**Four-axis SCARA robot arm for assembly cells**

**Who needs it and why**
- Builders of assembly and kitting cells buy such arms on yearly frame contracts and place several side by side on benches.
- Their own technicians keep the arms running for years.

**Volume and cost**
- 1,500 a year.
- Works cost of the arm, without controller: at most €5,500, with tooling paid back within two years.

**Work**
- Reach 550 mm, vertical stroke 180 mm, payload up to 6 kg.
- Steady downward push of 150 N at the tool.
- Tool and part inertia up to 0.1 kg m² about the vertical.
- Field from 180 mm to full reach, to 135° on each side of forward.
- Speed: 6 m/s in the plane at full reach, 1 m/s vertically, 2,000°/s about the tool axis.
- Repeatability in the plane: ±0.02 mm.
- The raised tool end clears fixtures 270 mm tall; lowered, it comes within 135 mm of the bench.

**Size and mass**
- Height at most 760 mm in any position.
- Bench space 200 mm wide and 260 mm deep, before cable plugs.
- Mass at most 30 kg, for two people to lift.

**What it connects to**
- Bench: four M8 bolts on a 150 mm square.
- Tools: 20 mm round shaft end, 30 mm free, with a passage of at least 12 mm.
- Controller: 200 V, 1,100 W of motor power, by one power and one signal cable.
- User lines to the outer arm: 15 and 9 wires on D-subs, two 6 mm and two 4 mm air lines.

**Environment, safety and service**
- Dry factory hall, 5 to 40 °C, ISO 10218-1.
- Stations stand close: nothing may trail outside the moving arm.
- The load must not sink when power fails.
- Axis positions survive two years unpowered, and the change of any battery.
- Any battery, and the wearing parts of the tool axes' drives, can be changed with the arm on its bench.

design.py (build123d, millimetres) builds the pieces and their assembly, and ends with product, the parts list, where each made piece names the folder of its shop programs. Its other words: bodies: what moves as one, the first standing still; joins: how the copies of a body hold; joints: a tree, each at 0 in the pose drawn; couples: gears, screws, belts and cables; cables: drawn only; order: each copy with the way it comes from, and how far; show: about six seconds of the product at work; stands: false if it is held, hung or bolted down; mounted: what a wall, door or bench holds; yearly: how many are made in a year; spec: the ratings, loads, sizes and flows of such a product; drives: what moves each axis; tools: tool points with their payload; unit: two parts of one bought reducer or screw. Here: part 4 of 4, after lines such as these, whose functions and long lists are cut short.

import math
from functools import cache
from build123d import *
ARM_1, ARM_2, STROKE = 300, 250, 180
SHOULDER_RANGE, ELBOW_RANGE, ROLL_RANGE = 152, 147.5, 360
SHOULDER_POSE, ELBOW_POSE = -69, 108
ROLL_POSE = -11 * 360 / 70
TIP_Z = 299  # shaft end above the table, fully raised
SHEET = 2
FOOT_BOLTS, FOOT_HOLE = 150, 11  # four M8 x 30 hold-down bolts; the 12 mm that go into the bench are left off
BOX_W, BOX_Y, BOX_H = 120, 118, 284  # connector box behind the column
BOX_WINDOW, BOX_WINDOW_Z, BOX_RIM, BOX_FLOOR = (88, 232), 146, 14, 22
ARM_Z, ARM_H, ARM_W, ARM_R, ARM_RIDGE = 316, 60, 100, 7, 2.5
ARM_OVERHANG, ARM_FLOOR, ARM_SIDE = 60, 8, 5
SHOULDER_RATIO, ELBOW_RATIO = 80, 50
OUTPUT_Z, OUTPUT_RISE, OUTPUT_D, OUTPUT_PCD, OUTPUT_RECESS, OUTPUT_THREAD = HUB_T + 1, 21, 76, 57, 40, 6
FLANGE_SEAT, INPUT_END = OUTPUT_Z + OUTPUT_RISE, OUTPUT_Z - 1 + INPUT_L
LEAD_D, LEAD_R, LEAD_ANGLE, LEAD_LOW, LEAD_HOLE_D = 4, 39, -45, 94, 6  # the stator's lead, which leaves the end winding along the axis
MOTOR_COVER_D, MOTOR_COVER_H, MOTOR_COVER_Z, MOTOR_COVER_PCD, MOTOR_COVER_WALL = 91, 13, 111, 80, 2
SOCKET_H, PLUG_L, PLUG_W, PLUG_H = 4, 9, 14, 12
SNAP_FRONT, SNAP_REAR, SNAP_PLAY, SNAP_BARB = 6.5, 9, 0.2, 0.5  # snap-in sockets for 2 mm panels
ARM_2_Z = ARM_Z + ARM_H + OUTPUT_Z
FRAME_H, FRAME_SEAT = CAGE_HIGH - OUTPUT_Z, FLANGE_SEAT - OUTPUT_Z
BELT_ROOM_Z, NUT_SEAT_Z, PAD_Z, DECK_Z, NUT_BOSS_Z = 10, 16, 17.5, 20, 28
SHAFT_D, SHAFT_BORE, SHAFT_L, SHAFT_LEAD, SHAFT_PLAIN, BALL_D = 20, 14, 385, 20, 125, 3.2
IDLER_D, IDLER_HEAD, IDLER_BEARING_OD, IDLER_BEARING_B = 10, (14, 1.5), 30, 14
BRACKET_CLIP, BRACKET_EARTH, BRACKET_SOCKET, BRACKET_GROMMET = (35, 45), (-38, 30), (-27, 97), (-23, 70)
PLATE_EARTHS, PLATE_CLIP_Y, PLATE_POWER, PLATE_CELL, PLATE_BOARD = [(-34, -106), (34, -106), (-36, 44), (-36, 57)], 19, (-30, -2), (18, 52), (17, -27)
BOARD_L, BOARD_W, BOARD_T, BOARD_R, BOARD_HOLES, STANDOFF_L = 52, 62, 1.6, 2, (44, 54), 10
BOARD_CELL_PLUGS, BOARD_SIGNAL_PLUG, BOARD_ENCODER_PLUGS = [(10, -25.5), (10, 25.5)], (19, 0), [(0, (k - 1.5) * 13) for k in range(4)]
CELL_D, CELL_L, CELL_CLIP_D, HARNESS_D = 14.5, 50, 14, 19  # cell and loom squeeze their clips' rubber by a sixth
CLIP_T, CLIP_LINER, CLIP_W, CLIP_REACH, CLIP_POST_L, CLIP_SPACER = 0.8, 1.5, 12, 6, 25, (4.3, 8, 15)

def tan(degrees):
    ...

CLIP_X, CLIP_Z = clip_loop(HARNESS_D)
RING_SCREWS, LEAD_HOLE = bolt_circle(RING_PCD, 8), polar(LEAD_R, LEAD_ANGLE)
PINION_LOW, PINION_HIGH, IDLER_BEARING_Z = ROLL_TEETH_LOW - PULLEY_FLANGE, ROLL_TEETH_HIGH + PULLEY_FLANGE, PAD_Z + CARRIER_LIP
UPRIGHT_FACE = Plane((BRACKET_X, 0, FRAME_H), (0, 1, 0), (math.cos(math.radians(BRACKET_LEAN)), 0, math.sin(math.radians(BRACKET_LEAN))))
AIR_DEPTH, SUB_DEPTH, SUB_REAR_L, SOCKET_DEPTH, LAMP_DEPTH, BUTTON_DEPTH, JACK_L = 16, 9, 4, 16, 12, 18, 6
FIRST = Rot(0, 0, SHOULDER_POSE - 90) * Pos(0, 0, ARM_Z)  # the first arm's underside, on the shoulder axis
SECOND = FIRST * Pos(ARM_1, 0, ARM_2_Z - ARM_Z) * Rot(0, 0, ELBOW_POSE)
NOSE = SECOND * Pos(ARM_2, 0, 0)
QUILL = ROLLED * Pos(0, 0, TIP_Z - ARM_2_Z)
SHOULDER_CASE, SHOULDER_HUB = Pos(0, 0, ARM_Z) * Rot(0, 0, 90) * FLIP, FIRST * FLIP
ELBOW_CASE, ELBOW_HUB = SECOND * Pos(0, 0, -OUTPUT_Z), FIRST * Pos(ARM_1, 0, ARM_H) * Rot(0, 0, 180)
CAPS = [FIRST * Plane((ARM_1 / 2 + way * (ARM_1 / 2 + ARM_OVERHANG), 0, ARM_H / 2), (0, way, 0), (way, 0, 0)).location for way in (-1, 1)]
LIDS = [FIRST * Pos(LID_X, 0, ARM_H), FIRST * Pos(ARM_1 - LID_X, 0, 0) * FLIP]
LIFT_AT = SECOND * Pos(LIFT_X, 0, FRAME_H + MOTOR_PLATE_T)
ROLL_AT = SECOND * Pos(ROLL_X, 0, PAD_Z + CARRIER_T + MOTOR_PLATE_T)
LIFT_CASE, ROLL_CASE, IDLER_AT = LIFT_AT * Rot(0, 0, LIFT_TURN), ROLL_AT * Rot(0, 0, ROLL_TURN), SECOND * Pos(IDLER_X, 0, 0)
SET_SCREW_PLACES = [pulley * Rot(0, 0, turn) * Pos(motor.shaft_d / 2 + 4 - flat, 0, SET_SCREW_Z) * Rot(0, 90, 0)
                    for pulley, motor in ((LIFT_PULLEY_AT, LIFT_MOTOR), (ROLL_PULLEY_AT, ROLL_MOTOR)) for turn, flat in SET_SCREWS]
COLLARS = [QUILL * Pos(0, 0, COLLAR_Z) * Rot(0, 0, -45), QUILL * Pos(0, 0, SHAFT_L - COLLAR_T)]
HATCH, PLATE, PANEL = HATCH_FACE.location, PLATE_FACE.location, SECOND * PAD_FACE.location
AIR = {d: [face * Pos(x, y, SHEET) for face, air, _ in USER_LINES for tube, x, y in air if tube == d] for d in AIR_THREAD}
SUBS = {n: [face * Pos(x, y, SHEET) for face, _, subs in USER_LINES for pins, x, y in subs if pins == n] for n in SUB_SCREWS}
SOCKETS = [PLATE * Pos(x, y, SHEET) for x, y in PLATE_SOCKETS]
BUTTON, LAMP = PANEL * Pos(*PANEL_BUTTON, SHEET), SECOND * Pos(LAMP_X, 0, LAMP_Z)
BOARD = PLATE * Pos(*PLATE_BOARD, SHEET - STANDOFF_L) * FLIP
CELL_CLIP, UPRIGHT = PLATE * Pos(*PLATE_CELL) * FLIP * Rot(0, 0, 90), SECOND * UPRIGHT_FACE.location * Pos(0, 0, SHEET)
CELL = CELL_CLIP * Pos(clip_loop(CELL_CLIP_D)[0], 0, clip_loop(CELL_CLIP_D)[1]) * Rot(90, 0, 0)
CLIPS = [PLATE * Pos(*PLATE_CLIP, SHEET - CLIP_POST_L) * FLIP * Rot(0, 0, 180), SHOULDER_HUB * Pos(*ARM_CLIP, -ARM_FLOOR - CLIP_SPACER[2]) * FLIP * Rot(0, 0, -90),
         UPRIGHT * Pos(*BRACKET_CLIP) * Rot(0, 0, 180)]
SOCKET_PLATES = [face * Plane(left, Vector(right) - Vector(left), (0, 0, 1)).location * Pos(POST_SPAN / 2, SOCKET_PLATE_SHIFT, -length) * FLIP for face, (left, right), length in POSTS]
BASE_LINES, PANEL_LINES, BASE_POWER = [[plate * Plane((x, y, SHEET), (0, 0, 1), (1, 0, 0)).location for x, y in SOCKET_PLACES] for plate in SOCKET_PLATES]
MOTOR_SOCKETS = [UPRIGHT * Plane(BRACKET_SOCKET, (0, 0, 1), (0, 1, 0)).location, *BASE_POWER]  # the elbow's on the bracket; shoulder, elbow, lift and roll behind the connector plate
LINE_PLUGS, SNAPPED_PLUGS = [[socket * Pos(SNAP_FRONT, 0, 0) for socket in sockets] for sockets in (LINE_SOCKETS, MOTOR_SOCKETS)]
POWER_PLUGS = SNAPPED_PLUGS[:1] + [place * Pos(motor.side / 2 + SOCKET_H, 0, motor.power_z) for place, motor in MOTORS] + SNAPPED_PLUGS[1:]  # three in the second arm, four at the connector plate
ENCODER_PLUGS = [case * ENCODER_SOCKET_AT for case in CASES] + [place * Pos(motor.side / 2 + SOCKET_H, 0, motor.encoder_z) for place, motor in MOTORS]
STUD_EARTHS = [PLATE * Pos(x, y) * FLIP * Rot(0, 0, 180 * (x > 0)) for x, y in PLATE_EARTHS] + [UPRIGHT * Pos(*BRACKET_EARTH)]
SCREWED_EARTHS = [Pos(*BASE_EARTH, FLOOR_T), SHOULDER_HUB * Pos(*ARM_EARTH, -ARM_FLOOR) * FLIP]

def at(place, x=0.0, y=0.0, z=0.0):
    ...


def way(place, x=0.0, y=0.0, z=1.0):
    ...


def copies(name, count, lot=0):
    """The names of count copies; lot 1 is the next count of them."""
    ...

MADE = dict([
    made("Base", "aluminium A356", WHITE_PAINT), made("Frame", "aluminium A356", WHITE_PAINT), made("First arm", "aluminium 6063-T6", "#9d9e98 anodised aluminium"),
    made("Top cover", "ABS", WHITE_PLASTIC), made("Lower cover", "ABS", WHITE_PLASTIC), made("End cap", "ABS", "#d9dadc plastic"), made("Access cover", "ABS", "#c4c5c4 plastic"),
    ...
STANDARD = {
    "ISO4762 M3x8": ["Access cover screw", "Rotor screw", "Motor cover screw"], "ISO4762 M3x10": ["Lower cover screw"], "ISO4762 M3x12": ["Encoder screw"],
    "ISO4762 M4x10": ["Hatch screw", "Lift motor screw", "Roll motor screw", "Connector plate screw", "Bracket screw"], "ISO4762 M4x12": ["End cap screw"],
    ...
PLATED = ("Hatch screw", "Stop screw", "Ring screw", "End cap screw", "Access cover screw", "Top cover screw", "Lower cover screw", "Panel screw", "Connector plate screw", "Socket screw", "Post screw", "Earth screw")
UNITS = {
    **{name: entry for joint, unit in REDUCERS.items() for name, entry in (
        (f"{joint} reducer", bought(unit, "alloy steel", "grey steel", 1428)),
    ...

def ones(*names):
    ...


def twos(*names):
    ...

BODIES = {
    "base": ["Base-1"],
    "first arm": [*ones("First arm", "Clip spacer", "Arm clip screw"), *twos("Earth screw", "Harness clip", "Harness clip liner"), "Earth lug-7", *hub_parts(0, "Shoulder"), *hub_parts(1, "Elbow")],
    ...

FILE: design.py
PRESSED = [
    ("Ring dowel-1", "Base-1"), ("Hub dowel-1", "Hub-1"), ("Hub dowel-2", "Hub-2"), *zip(copies("Cable tube", 2), copies("Hub", 2)),
    ("Idler bearing outer ring-1", "Roll carrier-1"), ("Idler shaft-1", "Idler bearing inner ring-1"),
    # Nuts, studs and standoffs clinch the sheet into their undercuts, which aren't drawn
    *[(copy, "Connector plate-1") for copy in copies("Board standoff", 4) + copies("Clinch nut", 8) + copies("Stud", 5) + ["Clip standoff-1"]],
    *[(copy, "Panel bracket-1") for copy in copies("Clinch nut", 4, 2) + copies("Stud", 7)[5:]],
    *zip(copies("Power plug", 7), ones("Motor socket", "Lift motor", "Roll motor") + copies("Motor socket", 5)[1:]),
    *zip(copies("Encoder plug", 4), copies("Joint encoder", 2) + ones("Lift encoder", "Roll encoder")), *zip(copies("Line plug", 7), copies("Line socket", 7))]
GLUED = [("Buffer-1", "Screw nut plate-1"),
         *[(f"{piece}-{n}", f"{seat}-{n}") for n in (1, 2) for piece, seat in (("Joint stator", "Motor housing"), ("Joint rotor", "Rotor hub"), ("Encoder ring", "Rotor hub"))]]
SNAPPED = [*zip(copies("Motor socket", 5), ["Panel bracket-1"] + ["Socket plate-3"] * 4), *zip(copies("Line socket", 7), ["Socket plate-1"] * 3 + ["Socket plate-2"] * 4)]
CLAMPED = [("Stop collar-1", "Shaft-1"), ("Stop collar-2", "Shaft-1"), ("Lithium cell-1", "Cell clip liner-1")]
JOINS = [[a, b, kind] for kind, pairs in (("press", PRESSED), ("glue", GLUED), ("snap", SNAPPED), ("clamp", CLAMPED)) for a, b in pairs]


def hinge(name, on, moves, place, z, limit=None, pose=0):
    return {"name": name, "type": "hinge", "on": on, "moves": moves, "at": at(place, z=z), "axis": [0, 0, 1], **({"range": [-limit - pose, limit - pose]} if limit else {})}


ABOVE, BELOW = [0, 0, 1], [0, 0, -1]


def put(names, side, travel):
    return {"put": [names] if isinstance(names, str) else names, "from": side, "travel": travel}


def group(name, first, *steps):
    return {"group": name, "steps": [{"put": [first] if isinstance(first, str) else first}, *steps]}


def joint_steps(k, name, motor_side, arm_side):
    """Builds the shoulder (0) or elbow (1) into the ring or frame that holds its reducer."""
    n = k + 1
    return [
        put(ones(f"{name} reducer", f"{name} reducer output", f"{name} reducer input"), arm_side, 60), put(copies("Reducer screw", 12, k), arm_side, 40),
        group(f"{name} hub", f"Hub-{n}", put(f"Cable tube-{n}", motor_side, 20), put(f"Hub dowel-{n}", arm_side, 15)), put(f"@{name} hub", arm_side, 115), put(copies("Hub screw", 12, k), arm_side, 30),
        group(f"{name} rotor", f"Rotor hub-{n}", put(f"Joint rotor-{n}", motor_side, 40), put(f"Encoder ring-{n}", motor_side, 12)), put(f"@{name} rotor", motor_side, 55), put(copies("Rotor screw", 6, k), motor_side, 55),
        group(f"{name} stator", f"Motor housing-{n}", put(f"Lead bush-{n}", motor_side, 20), put(f"Joint stator-{n}", arm_side, 35),
              put(f"Joint encoder-{n}", motor_side, 15), put(copies("Encoder screw", 3, k), motor_side, 30)),
        put(f"@{name} stator", motor_side, 60), put(copies("Housing screw", 4, k), motor_side, 65),
        # The stator's lead is drawn through bush and chimney with bare crimp contacts, which are latched into their housing afterwards.
        put(f"Motor cover-{n}", motor_side, 20), put(copies("Motor cover screw", 3, k), motor_side, 30), put(f"Encoder plug-{n}", motor_side, 8),
        put(copies("Stop washer", 2, n), arm_side, 25), put(copies("Stop screw", 2, n), arm_side, 35)]


def plugs(k):
    """Plugs in the lift (2) or the roll motor (3)."""
    return put([f"Power plug-{k}", f"Encoder plug-{k + 1}"], way(ENCODER_PLUGS[k], 1, 0, 0), 8)


def set_screws(*numbers):
    return [put(f"Set screw-{n}", way(SET_SCREW_PLACES[n - 1]), 30) for n in numbers]


def socket_plate_steps(k, sockets, plugs):
    inside = way(SOCKET_PLATES[k])
    return [group(f"sockets {k + 1}", f"Socket plate-{k + 1}", put(sockets, inside, 15)), put(f"@sockets {k + 1}", inside, 15), put(copies("Socket plate screw", 2, k), inside, 20), put(plugs, inside, 10)]


def user_line_steps(k, face, lines):
    outside, inside = way(face), way(face, z=-1)
    return [*[step for size in ("Large", "Small") for step in (
        *[put([f"{size} air fitting-{n}", f"{size} air collar-{n}"], outside, 40) for n in (2 * k + 1, 2 * k + 2)], put(copies(f"{size} air nut", 2, k), inside, 20),
        put([f"{size} D-sub shell-{k + 1}", f"{size} D-sub insert-{k + 1}"], outside, 30))],
        put(copies("Jack screw", 4, k), outside, 25), put(copies("Jack nut", 2, k), inside, 20), put(copies("Line post", 2, k), inside, 20),
        *socket_plate_steps(k, copies("Line socket", 7)[lines], copies("Line plug", 7)[lines])]


def clip_step(name, n, place):
    return put([f"{name}-{n}", f"{name} liner-{n}"], way(place), 35)


BEHIND, AHEAD = [0, 1, 0], [0, -1, 0]
ORDER = [
    {"put": ["Base-1"]}, put("Bottom plate-1", BELOW, 10), put(copies("Bottom plate screw", 4), BELOW, 20), put("Ring dowel-1", ABOVE, 15),
    put(copies("Foot washer", 4), ABOVE, 10), put(copies("Foot bolt", 4), ABOVE, 30), *[{"put": [copy], "path": [[0, 0, 35], [0, 80, 0]]} for copy in ("Earth lug-6", "Earth screw-1")],
    group("shoulder", "Shoulder ring-1", *joint_steps(0, "Shoulder", BELOW, ABOVE)), put("@shoulder", ABOVE, 130), put(copies("Ring screw", 8), ABOVE, 50),
    group("first arm", "First arm-1", put("Stop washer-1", BELOW, 10), put("Stop screw-1", BELOW, 20), put("Stop washer-2", ABOVE, 10), put("Stop screw-2", ABOVE, 20)),
    put("@first arm", ABOVE, 25), put(copies("Arm screw", 6), ABOVE, 90), put("Earth lug-7", ABOVE, 20), put("Earth screw-2", ABOVE, 70),
    put("Clip spacer-1", ABOVE, 60), clip_step("Harness clip", 2, CLIPS[1]), put("Arm clip screw-1", ABOVE, 70),
    group("second arm", "Frame-1", *joint_steps(1, "Elbow", ABOVE, BELOW),
          put(ones("Spline nut bearing", "Spline nut"), BELOW, 60), put(copies("Nut flange screw", 6), BELOW, 55),
          group("roll drive", "Roll carrier-1", put(ones("Idler bearing outer ring", "Idler bearing inner ring"), ABOVE, 20), put("Idler circlip-1", ABOVE, 10),
                put("Idler shaft-1", ABOVE, 60), put("Idler key-1", way(IDLER_AT, 1, 0, 0), 10),
                group("roll motor", ones("Roll motor", "Roll rotor", "Roll brake", "Roll encoder"), put("Roll motor pulley-1", BELOW, 25), *set_screws(3, 4),
                      put("Roll motor plate-1", BELOW, 30), put(copies("Roll motor screw", 2), ABOVE, 115)),
                # Each endless belt is first hung slack on its flanged driver. Its follower, which has no flanges, is then pushed through the loop,
                # and motor or carrier is slid back to tension it. The belts are drawn taut
                put("@roll motor", ABOVE, 35), {"put": ["First roll belt-1"], "in_place": "wound"}, put("Idler pulley-1", BELOW, 40), put("Idler pinion-1", BELOW, 30),
                put("Idler washer-1", BELOW, 10), put("Idler screw-1", BELOW, 20), put(copies("Slot washer", 4, 1), ABOVE, 115), put(copies("Slot screw", 4), ABOVE, 125)),
          put("@roll drive", ABOVE, 90), {"put": ["Second roll belt-1"], "in_place": "wound"}, put("Roll pulley-1", BELOW, 45), put(copies("Roll pulley screw", 6), BELOW, 30), plugs(3),
          group("lift motor", ones("Lift motor", "Lift rotor", "Lift brake", "Lift encoder"), put("Lift motor pulley-1", BELOW, 25), *set_screws(1, 2),
                put("Lift motor plate-1", BELOW, 35), put(copies("Lift motor screw", 4), ABOVE, 115)),
          put("@lift motor", ABOVE, 60), {"put": ["Lift belt-1"], "in_place": "wound"},  # the shaft and its nut go down through the belt's loop
          group("screw nut", ones("Screw nut bearing", "Screw nut", "Shaft"), put("Screw nut plate-1", ABOVE, 240), put(copies("Nut flange screw", 6, 1), BELOW, 170),
                put("Lift pulley-1", BELOW, 160), put(copies("Lift pulley screw", 6), BELOW, 160)),
          put("@screw nut", ABOVE, 170), put(copies("Nut plate screw", 4), ABOVE, 245), put("Buffer-1", ABOVE, 200),
          put(copies("Slot washer", 4, 2), ABOVE, 115), put(copies("Slot screw", 4, 1), ABOVE, 125), plugs(2),
          put(copies("Slot washer", 4), ABOVE, 150), put(copies("Carrier screw", 4), ABOVE, 170),
          group("bracket", "Panel bracket-1", put(copies("Clinch nut", 4, 2), way(PANEL, z=-1), 10), put(copies("Stud", 7)[5:], way(UPRIGHT, z=-1), 20),
                put(ones("Grommet", "Edge strip", "Motor socket"), way(UPRIGHT), 15), put("Power plug-1", way(UPRIGHT), 10),
                put("Earth lug-5", way(UPRIGHT), 30), clip_step("Harness clip", 3, CLIPS[2]), put(copies("Stud nut", 7)[5:], way(UPRIGHT), 40)),
          put("@bracket", ABOVE, 160), put(copies("Bracket screw", 2), ABOVE, 180),
          put("Lower cover-1", BELOW, 100), put(copies("Lower cover screw", 4), BELOW, 30),
          put("Stop collar-1", BELOW, 50), put("Stop collar-2", ABOVE, 20), *[put(f"Collar screw-{k + 1}", way(place, 0, 1, 0), 35) for k, place in enumerate(COLLARS)]),
    put("@second arm", ABOVE, 100), put(copies("Arm screw", 6, 1), BELOW, 90),
    group("connector plate", "Connector plate-1", put(copies("Board standoff", 4) + copies("Stud", 5) + ["Clip standoff-1"], BEHIND, 30), put(copies("Clinch nut", 8), AHEAD, 10),
          put(ones("Power socket", "Signal socket"), BEHIND, 40), put(copies("Socket screw", 8), BEHIND, 30), put(copies("Earth lug", 4), AHEAD, 25),
          put("Battery board-1", AHEAD, 20), put(copies("Board screw", 4), AHEAD, 20), clip_step("Cell clip", 1, CELL_CLIP), put("Lithium cell-1", way(CELL), 35), put(copies("Stud nut", 5), AHEAD, 30),
          *user_line_steps(0, PLATE, slice(3)), put(copies("Power post", 2), AHEAD, 20), put(copies("Post screw", 2), BEHIND, 30),
          *socket_plate_steps(2, copies("Motor socket", 5)[1:], copies("Power plug", 7)[3:]), clip_step("Harness clip", 1, CLIPS[0]), put("Clip screw-1", AHEAD, 45)),
    put("@connector plate", BEHIND, 70), put(copies("Connector plate screw", 6), BEHIND, 35),
    put("Hatch-1", AHEAD, 35), put(copies("Hatch screw", 4), AHEAD, 40),
    *[step for k, place in enumerate(CAPS) for step in (put(f"End cap-{k + 1}", way(place), 15), put(copies("End cap screw", 4, k), way(place), 25))],
    *[step for k, place in enumerate(LIDS) for step in (put(f"Access cover-{k + 1}", way(place), 15), put(copies("Access cover screw", 4, k), way(place), 20))],
    group("top cover", "Top cover-1", put(ones("Lamp", "Lamp lens"), ABOVE, 50), put("Lamp nut-1", BELOW, 200)), put("@top cover", ABOVE, 300), put(copies("Top cover screw", 4), ABOVE, 190),
    group("user panel", "User panel-1", put("Brake release button-1", way(PANEL), 40), put("Button nut-1", way(PANEL, z=-1), 20), *user_line_steps(1, PANEL, slice(3, 7))),
    put("@user panel", way(PANEL), 55), put(copies("Panel screw", 4), way(PANEL), 30),
]

# The harness is one finished loom of loose, greased lines without jackets. Its plugs are threaded through the cable tubes one by one, and the air tubes last.
# Each electric line is a twisted group of fine-stranded ETFE robot wires under a PTFE wrap 0.25 thick; the wires are rated for +-180 degrees on 200 mm.
#   Motors: 300 V, 0.75 mm2, 1.7 across; four lay up to 4.6 with the wrap, and six, with the brake pair, to 5.6.
#   Signals: 0.2 mm2, 1.0 across; an encoder's six lay up to 3.9 with their screen, the user's 15 to 5 and the 9 to 4.1.
# Each line has its diameter and its lane: where it lies on the joints' axes, along and across the arms. The lanes lie tight in a circle of 19.5, which the clips squeeze.
LANES = {"elbow power": (4.6, 6.4, -3.8), "elbow encoder": (3.9, 3.1, -7.2), "lift power": (5.6, -6.3, -2.9), "lift encoder": (3.9, -3.7, -6.9), "roll power": (5.6, -6.4, 2.7), "roll encoder": (3.9, -3.9, 6.7),
         "15 wires": (5, -0.3, -4), "9 wires": (4.1, 3.8, -0.3), "button": (2.9, -0.6, -8.3), "air 1": (6, 4.7, 4.9), "air 2": (6, -0.6, 2.1), "air 3": (4, 0.5, 7.7), "air 4": (4, 7.7, 0.9),
         "first earth": (1.7, 8.7, -1.7), "second earth": (1.7, 3.2, -4.4)}
LOOP_Z, LOOP_R, ARM_BEND, BOW, BOW_X, BOW_L, BOW_R, ARCH_Z, ARCH_R = 32, 40, 40, 28, 159, 75, 60, 197, 33  # the loop in the base, the slack bow in the first arm, and the loop in the second
FRAMES, HEADER_H = {"base": Location(), "first arm": FIRST, "second arm": SECOND}, 6
STRAIGHT = {"base": Rot(0, 0, -90), "first arm": FIRST * Pos(0, 0, -ARM_Z), "second arm": SECOND * Pos(-ARM_1, 0, -ARM_2_Z)}  # each link's part of the robot with both arms straight ahead along x


def stop(body, place, spot, heading):
    return [body, at(place, *spot), way(place, *heading)]


def turned(port):
    return [*port[:2], [-v for v in port[2]]]


def spine():
    """The loom's middle line with both arms straight ahead, as corners with their link and radius. The clip in the first arm parts the two joints, and each has a service loop.
    The shoulder twists 520 mm: the leg that hangs from the connector plate's clip, the loop, and 240 mm on its axis.
    The elbow twists 600 mm: the bow in the first arm, 175 mm on its axis, the arch through the bracket's window, and the leg down to its clip.
    That is 290 and 245 degrees a metre; if the lengths on the axes took it all, it would be 635 and 845, against the single wires' 900."""
    side, rear, middle = CLIP_W / 2 + 1, CLIP_Z + CLIP_POST_L - SHEET - BOX_Y, ARM_Z + ARM_H / 2
    rise = ARM_FLOOR + CLIP_SPACER[2] + CLIP_Z - ARM_H / 2
    leg = Plane(Pos(ARM_1, 0, ARM_2_Z) * UPRIGHT_FACE.location * Pos(BRACKET_CLIP[0] - CLIP_X, 0, SHEET + CLIP_Z))
    return [(body, Vector(corner), radius) for body, corners in (
        ("base", [((rear, 0, BOX_WINDOW_Z + PLATE_CLIP_Y + side), 0), ((rear, 0, LOOP_Z), LOOP_R), ((0, 0, LOOP_Z), LOOP_R)]),
        ("first arm", [((0, 0, middle + rise), ARM_BEND), ((BOW_X - BOW_L, 0, middle + rise), BOW_R), ((BOW_X, BOW, middle), BOW_R), ((BOW_X + BOW_L, 0, middle - rise), BOW_R), ((ARM_1, 0, middle - rise), ARM_BEND)]),
        ("second arm", [((ARM_1, 0, ARM_2_Z + ARCH_Z), ARCH_R), (leg.from_local_coords((0, ARCH_Z - FRAME_H)), ARCH_R), (leg.from_local_coords((0, BRACKET_CLIP[1] - side)), 0)])) for corner, radius in corners]


def trunk(p, q):
    """One lane from the clip in the base to the clip in the second arm. It is untwisted with both arms straight ahead."""
    line, lane = spine(), Vector(-p, q, 0)
    stops = [stop("base", STRAIGHT["base"], line[0][1] + lane, (0, 0, -1))]
    for (_, before, _), (body, corner, radius), (_, after, _) in zip(line, line[1:], line[2:]):
        into, out = (corner - before).normalized(), (after - corner).normalized()
        cut, next_lane = radius * tan(into.get_angle(out) / 2), lane.rotate(Axis((0, 0, 0), into.cross(out)), into.get_angle(out))
        stops += [stop(body, STRAIGHT[body], corner - into * cut + lane, into), stop(body, STRAIGHT[body], corner + out * cut + next_lane, out)]
        lane = next_lane
    return stops + [stop(body, STRAIGHT[body], after + lane, out)]


def run(d, start, spots, end):
    """From port to port within one link, by way of the corners spots, each rounded to three diameters' radius."""
    body, first, last = start[0], Vector(start[1]), Vector(end[1])
    points = [first, first + Vector(start[2]) * 3 * d, *[Vector(at(FRAMES[body], *spot)) for spot in spots], last + Vector(end[2]) * 3 * d, last]
    stops = [start]
    for before, corner, after in zip(points, points[1:], points[2:]):
        into, out = (corner - before).normalized(), (after - corner).normalized()
        cut = 3 * d * tan(into.get_angle(out) / 2)
        for spot, heading in ((corner - into * cut, into), (corner + out * cut, out)):
            if min((spot - Vector(stops[-1][1])).length, (spot - last).length) > 0.5:
                stops.append(stop(body, Location(), spot, heading))
    return stops + [turned(end)]


def lead(d, finish, start, spots, end):
    return {"d": d, "finish": finish, "through": run(d, start, spots, end)}


def jumper(d, finish, start, end):
    """Between two ports that face each other."""
    return {"d": d, "finish": finish, "through": [start, turned(end)]}


def stator_lead(body, case, finish, spots, end):
    """Three phases and earth of 0.5 mm2 in a sleeve: from the end winding straight through the bush and the cover's chimney, and then on."""
    winding, mouth = [stop(body, case, (*LEAD_HOLE, z), (0, 0, 1)) for z in (LEAD_LOW + 1, MOTOR_COVER_Z + MOTOR_COVER_H)]
    return {"d": LEAD_D, "finish": finish, "through": [winding, *run(LEAD_D, mouth, spots, end)]}


def harness(name, finish, start, base_spots, arm_spots, end, leaves=-1):
    """A line of the loom; it leaves the trunk at the stop of that number, which lies beyond a clip."""
    d, lane = LANES[name][0], trunk(*LANES[name][1:])
    return {"d": d, "finish": finish, "through": run(d, start, base_spots, turned(lane[0])) + lane[1:leaves] + run(d, lane[leaves], arm_spots, end)}


# Ports, each heading away from what it belongs to
def hood(body, plug, side=0):
    return stop(body, plug, (PLUG_L / 2, side * PLUG_W / 2, 0), (0, side, 0)) if side else stop(body, plug, (PLUG_L, 0, 0), (1, 0, 0))


def tail(body, socket, y=0):
    return stop(body, socket, (-SNAP_REAR, y, 0), (-1, 0, 0))


def behind(body, unit, depth, x=0, y=0):
    return stop(body, unit, (x, y, -depth), (0, 0, -1))


def header(spot):
    return stop("base", BOARD, (*spot, BOARD_T + HEADER_H), (0, 0, 1))


def barrel(body, lug):
    return stop(body, lug, (16, 0, 2), (1, 0, 0))


BASE, ARM = "base", "second arm"
POWER, SIGNAL, USER, AIR_TUBE, LOW_VOLTS, EARTH = "orange plastic", "green plastic", "grey plastic", "blue plastic", "black plastic", "#9bbb2a plastic"
# Supply, all from the controller, which has the fuses, and whose two-channel stop circuit cuts the motor rails and lets both brakes close:
#   200 V servo rails, with earth, on the power socket: shoulder 2.5 A, elbow 2.5 A, lift 1.5 A, roll 1 A; each by a pigtail to its socket behind the connector plate.
#     The shoulder stator's own lead plugs in there. The loom carries the others: lift and roll to their motors' plugs, the elbow's to the socket on the bracket, where its stator's lead ends.
#     The controller holds the peaks to what reducers and belts bear: 4.8 A, 5.5 A, 5 A and 2.8 A.
#   24 V, 0.8 A, on the power socket: the lift and the roll brake through their motors' power lines; the release button, which frees both, and the lamp by the thin line.
#   5 V, 0.6 A, and one serial pair for each encoder on the signal socket; the battery board spreads them over four plugs, each with its own line to an encoder plug.
#     The lines' screens have pins of their own there, and are earthed through one of the board's standoffs.
#   3.6 V, 0.1 mA, from the lithium cell through the battery board to the same four plugs. A new cell goes on the board's spare header before the old one comes off.
#   Earth, 0.75 mm2: from the power socket to its own stud on the connector plate; from three more studs to the base, the first arm and the second arm's bracket, on masked spots.
#   User lines: 15 and 9 wires of 30 V, 1 A from D-sub to D-sub, with a plug behind each panel; two 6 mm and two 4 mm air tubes from fitting to fitting.
# Every line that crosses a joint is clamped in a clip on each side of it, ahead of its plugs.
# The leads to the connector plate and the user panel lie in loops, so that each can be drawn out far enough to be unplugged.
CABLES = [
    # Pigtails of the connector plate
    lead(5, POWER, behind(BASE, SOCKETS[0], SOCKET_DEPTH, -7, 0), [(42, 89, 86), (40, 100, 102)], tail(BASE, BASE_POWER[0])),
    lead(5, POWER, behind(BASE, SOCKETS[0], SOCKET_DEPTH, 7, 0), [(17, 89, 86), (24, 102, 113)], tail(BASE, BASE_POWER[1])),
    lead(6, POWER, behind(BASE, SOCKETS[0], SOCKET_DEPTH, -4, 6), [(40, 86, 99), (41, 103, 129)], tail(BASE, BASE_POWER[2])),
    lead(6, POWER, behind(BASE, SOCKETS[0], SOCKET_DEPTH), [(22, 86, 88), (25, 103, 144)], tail(BASE, BASE_POWER[3])),
    lead(3, LOW_VOLTS, behind(BASE, SOCKETS[0], SOCKET_DEPTH, 4, 6), [(15, 95, 94), (17, 104, 222)], tail(BASE, BASE_LINES[1])),
    lead(5, SIGNAL, behind(BASE, SOCKETS[1], SOCKET_DEPTH), [(-33, 87, 103)], header(BOARD_SIGNAL_PLUG)),
    jumper(6, USER, behind(BASE, SUBS[15][0], SUB_DEPTH, -5.5, 1), tail(BASE, BASE_LINES[0], -2)),
    jumper(5, USER, behind(BASE, SUBS[9][0], SUB_DEPTH, 1.5, 1), tail(BASE, BASE_LINES[3], -2)),
    lead(2, "red plastic", stop(BASE, CELL, (0, 0, -CELL_L / 2), (0, 0, -1)), [(13, 96, 162)], header(BOARD_CELL_PLUGS[0])),
    lead(2, EARTH, barrel(BASE, STUD_EARTHS[0]), [(12, 98, 52)], behind(BASE, SOCKETS[0], SOCKET_DEPTH, 4, -6)),
    # From the connector plate to the base and the shoulder
    lead(2, EARTH, barrel(BASE, STUD_EARTHS[1]), [(56, 88, 67)], barrel(BASE, SCREWED_EARTHS[0])),
    stator_lead(BASE, SHOULDER_CASE, POWER, [(-60, 47, 98)], hood(BASE, POWER_PLUGS[3], -1)),
    lead(4, SIGNAL, header(BOARD_ENCODER_PLUGS[0]), [(-29, -1, 100)], hood(BASE, ENCODER_PLUGS[0])),
    # The loom
    harness("elbow power", POWER, hood(BASE, POWER_PLUGS[4], -1), [(-15, 58, 139), (-52, 95, 187)], [(59, -23, 77), (87, -25, 128)], hood(ARM, POWER_PLUGS[0])),
    harness("elbow encoder", SIGNAL, header(BOARD_ENCODER_PLUGS[1]), [(-39, 90, 184)], [(72, -14, 87), (60, -27, 129), (30, -33, 120)], hood(ARM, ENCODER_PLUGS[1], 1)),
    harness("lift power", POWER, hood(BASE, POWER_PLUGS[5]), [(3, 40, 190)], [(81, -21, 75)], hood(ARM, POWER_PLUGS[1], -1)),

    harness("lift encoder", SIGNAL, header(BOARD_ENCODER_PLUGS[2]), [(-35, 78, 184)], [(82, -19, 86)], hood(ARM, ENCODER_PLUGS[2], -1)),
    harness("roll power", POWER, hood(BASE, POWER_PLUGS[6]), [(13, 42, 201)], [(94, 46, 82), (115, 50, 116), (146, 38, 104)], hood(ARM, POWER_PLUGS[2], -1)),
    harness("roll encoder", SIGNAL, header(BOARD_ENCODER_PLUGS[3]), [(-15, 74, 118), (14, 47, 184)], [(76, 54, 87)], hood(ARM, ENCODER_PLUGS[3])),
    harness("15 wires", USER, hood(BASE, LINE_PLUGS[0], -1), [(8, 62, 201)], [(61, -55, 60)], hood(ARM, LINE_PLUGS[3], -1)),
    harness("button", LOW_VOLTS, hood(BASE, LINE_PLUGS[1], -1), [(-8, 79, 191)], [(72, -52, 87), (107, -52, 92)], hood(ARM, LINE_PLUGS[4])),
    harness("9 wires", USER, hood(BASE, LINE_PLUGS[2], -1), [], [(78, 2, 64), (86, -57, 68)], hood(ARM, LINE_PLUGS[6])),
    harness("air 1", AIR_TUBE, behind(BASE, AIR[6][0], AIR_DEPTH), [(7, 86, 199)], [(72, -7, 47), (79, -28, 89)], behind(ARM, AIR[6][2], AIR_DEPTH)),
    harness("air 2", AIR_TUBE, behind(BASE, AIR[6][1], AIR_DEPTH), [(2, 81, 199)], [(108, 37, 63), (135, 46, 64)], behind(ARM, AIR[6][3], AIR_DEPTH)),
    harness("air 3", AIR_TUBE, behind(BASE, AIR[4][0], AIR_DEPTH), [], [(115, 51, 53)], behind(ARM, AIR[4][2], AIR_DEPTH)),
    harness("air 4", AIR_TUBE, behind(BASE, AIR[4][1], AIR_DEPTH), [], [(69, -20, 58), (86, -38, 99)], behind(ARM, AIR[4][3], AIR_DEPTH)),
    harness("first earth", EARTH, barrel(BASE, STUD_EARTHS[3]), [], [(79, -6, 22)], barrel("first arm", SCREWED_EARTHS[1]), leaves=7),
    harness("second earth", EARTH, barrel(BASE, STUD_EARTHS[2]), [(-1, 106, 193), (-6, 85, 183)], [(79, -9, 71)], barrel(ARM, STUD_EARTHS[4])),
    # The elbow stator's lead, the pigtails of the user panel, and the lamp
    stator_lead(ARM, ELBOW_CASE, POWER, [], tail(ARM, MOTOR_SOCKETS[0])),
    jumper(6, USER, behind(ARM, SUBS[15][1], SUB_DEPTH, -5.5, 1), tail(ARM, PANEL_LINES[0], -2)),
    jumper(5, USER, behind(ARM, SUBS[9][1], SUB_DEPTH, 1.5, 1), tail(ARM, PANEL_LINES[3], -2)),
    lead(2, LOW_VOLTS, stop(ARM, BUTTON, (5, 0, 3 - BUTTON_DEPTH), (1, 0, 0)), [], tail(ARM, PANEL_LINES[1], -3)),
    lead(2, LOW_VOLTS, tail(ARM, PANEL_LINES[1], 2), [], tail(ARM, PANEL_LINES[2], 2)),
    lead(3, LOW_VOLTS, behind(ARM, LAMP, LAMP_DEPTH), [(108, 52, 174)], hood(ARM, LINE_PLUGS[5], 1)),
]

product = {
    "name": "Four-axis SCARA robot, 550 mm reach, 180 mm stroke",
    "yearly": 1500,
    "pieces": {**MADE, **{name: {"bought": size, **({"finish": "zinc steel"} if name in PLATED else {})} for size, names in STANDARD.items() for name in names}, **UNITS},
    "bodies": BODIES,
    "joins": JOINS,
    "joints": [
        hinge("shoulder", "base", "first arm", SHOULDER_CASE, (OUTPUT_Z + FLANGE_SEAT) / 2, SHOULDER_RANGE, SHOULDER_POSE),
        hinge("elbow", "first arm", "second arm", ELBOW_CASE, (OUTPUT_Z + FLANGE_SEAT) / 2, ELBOW_RANGE, ELBOW_POSE),
        hinge("roll", "second arm", "spline nut", NOSE, NUT_SEAT_Z, ROLL_RANGE, ROLL_POSE),
        {"name": "lift", "type": "slide", "on": "spline nut", "moves": "shaft", "at": at(NOSE), "axis": [0, 0, 1], "range": [-STROKE, 0]},
        hinge("screw nut", "second arm", "screw nut", NOSE, FRAME_H), hinge("idler", "second arm", "idler", IDLER_AT, IDLER_BEARING_Z + IDLER_BEARING_B / 2),
        hinge("shoulder rotor", "base", "shoulder rotor", SHOULDER_CASE, FLANGE_SEAT), hinge("elbow rotor", "second arm", "elbow rotor", ELBOW_CASE, FLANGE_SEAT),
        hinge("lift rotor", "second arm", "lift rotor", LIFT_AT, 0), hinge("roll rotor", "second arm", "roll rotor", ROLL_AT, 0)],
    "couples": [
        {"follows": "shoulder rotor", "drive": "shoulder", "ratio": -SHOULDER_RATIO, "between": ones("Shoulder reducer input", "Shoulder reducer output"), "unit": True},
        {"follows": "elbow rotor", "drive": "elbow", "ratio": ELBOW_RATIO, "between": ones("Elbow reducer input", "Elbow reducer output"), "unit": True},
        {"follows": "screw nut", "drive": "lift", "ratio": -360 / SHAFT_LEAD, "between": ones("Screw nut", "Shaft"), "unit": True},
        {"follows": "lift rotor", "drive": "screw nut", "between": ones("Lift motor pulley", "Lift pulley"), "belt": "Lift belt-1"},
        {"follows": "idler", "drive": "roll", "between": ones("Idler pinion", "Roll pulley"), "belt": "Second roll belt-1"},
        {"follows": "roll rotor", "drive": "idler", "between": ones("Roll motor pulley", "Idler pulley"), "belt": "First roll belt-1"}],
    # Shoulder and elbow are rated by their reducers; lift and roll by their motors, less a tenth for belts and nuts.
    "drives": [
        {"joint": "shoulder", "by": ones("Joint stator", "Joint rotor"), "rated": 63, "peak": 137, "speed": 420, "brake": False},
        {"joint": "elbow", "by": twos("Joint stator", "Joint rotor"), "rated": 39, "peak": 98, "speed": 720, "brake": False},
        {"joint": "lift", "by": ones("Lift motor", "Lift rotor"), "rated": 300, "peak": 800, "speed": 1100, "brake": True, "with": "roll"},
        {"joint": "roll", "by": ones("Roll motor", "Roll rotor"), "rated": 4.3, "peak": 12, "speed": 2400, "brake": True}],
    "tools": [{"on": "Shaft-1", "at": at(QUILL), "payload_kg": 6}],
    "cables": CABLES,
    "order": ORDER,
    "show": [
        {"move": {"shoulder": 20, "elbow": -75}, "seconds": 1}, {"move": {"lift": -170}, "seconds": 0.6}, {"move": {"lift": 0}, "seconds": 0.6},
        {"move": {"shoulder": 125, "elbow": -165, "roll": 360}, "seconds": 1.4}, {"move": {"lift": -170}, "seconds": 0.6}, {"move": {"lift": 0}, "seconds": 0.6},
        {"move": {"shoulder": 0, "elbow": 0, "roll": 0}, "seconds": 1.4}],
    "stands": False,
    "mounted": ["Base-1", *copies("Foot bolt", 4)],
    "spec": {"grams": 27000, "size": [None, None, TIP_Z + SHAFT_L], "mates": [["Base-1", f"holes {FOOT_BOLTS}"]], "volts": 200, "watts": 1100,
             "loads": [{"on": "Shaft-1", "newtons": 150, "way": [0, 0, 1], "at": at(QUILL)}]},
}
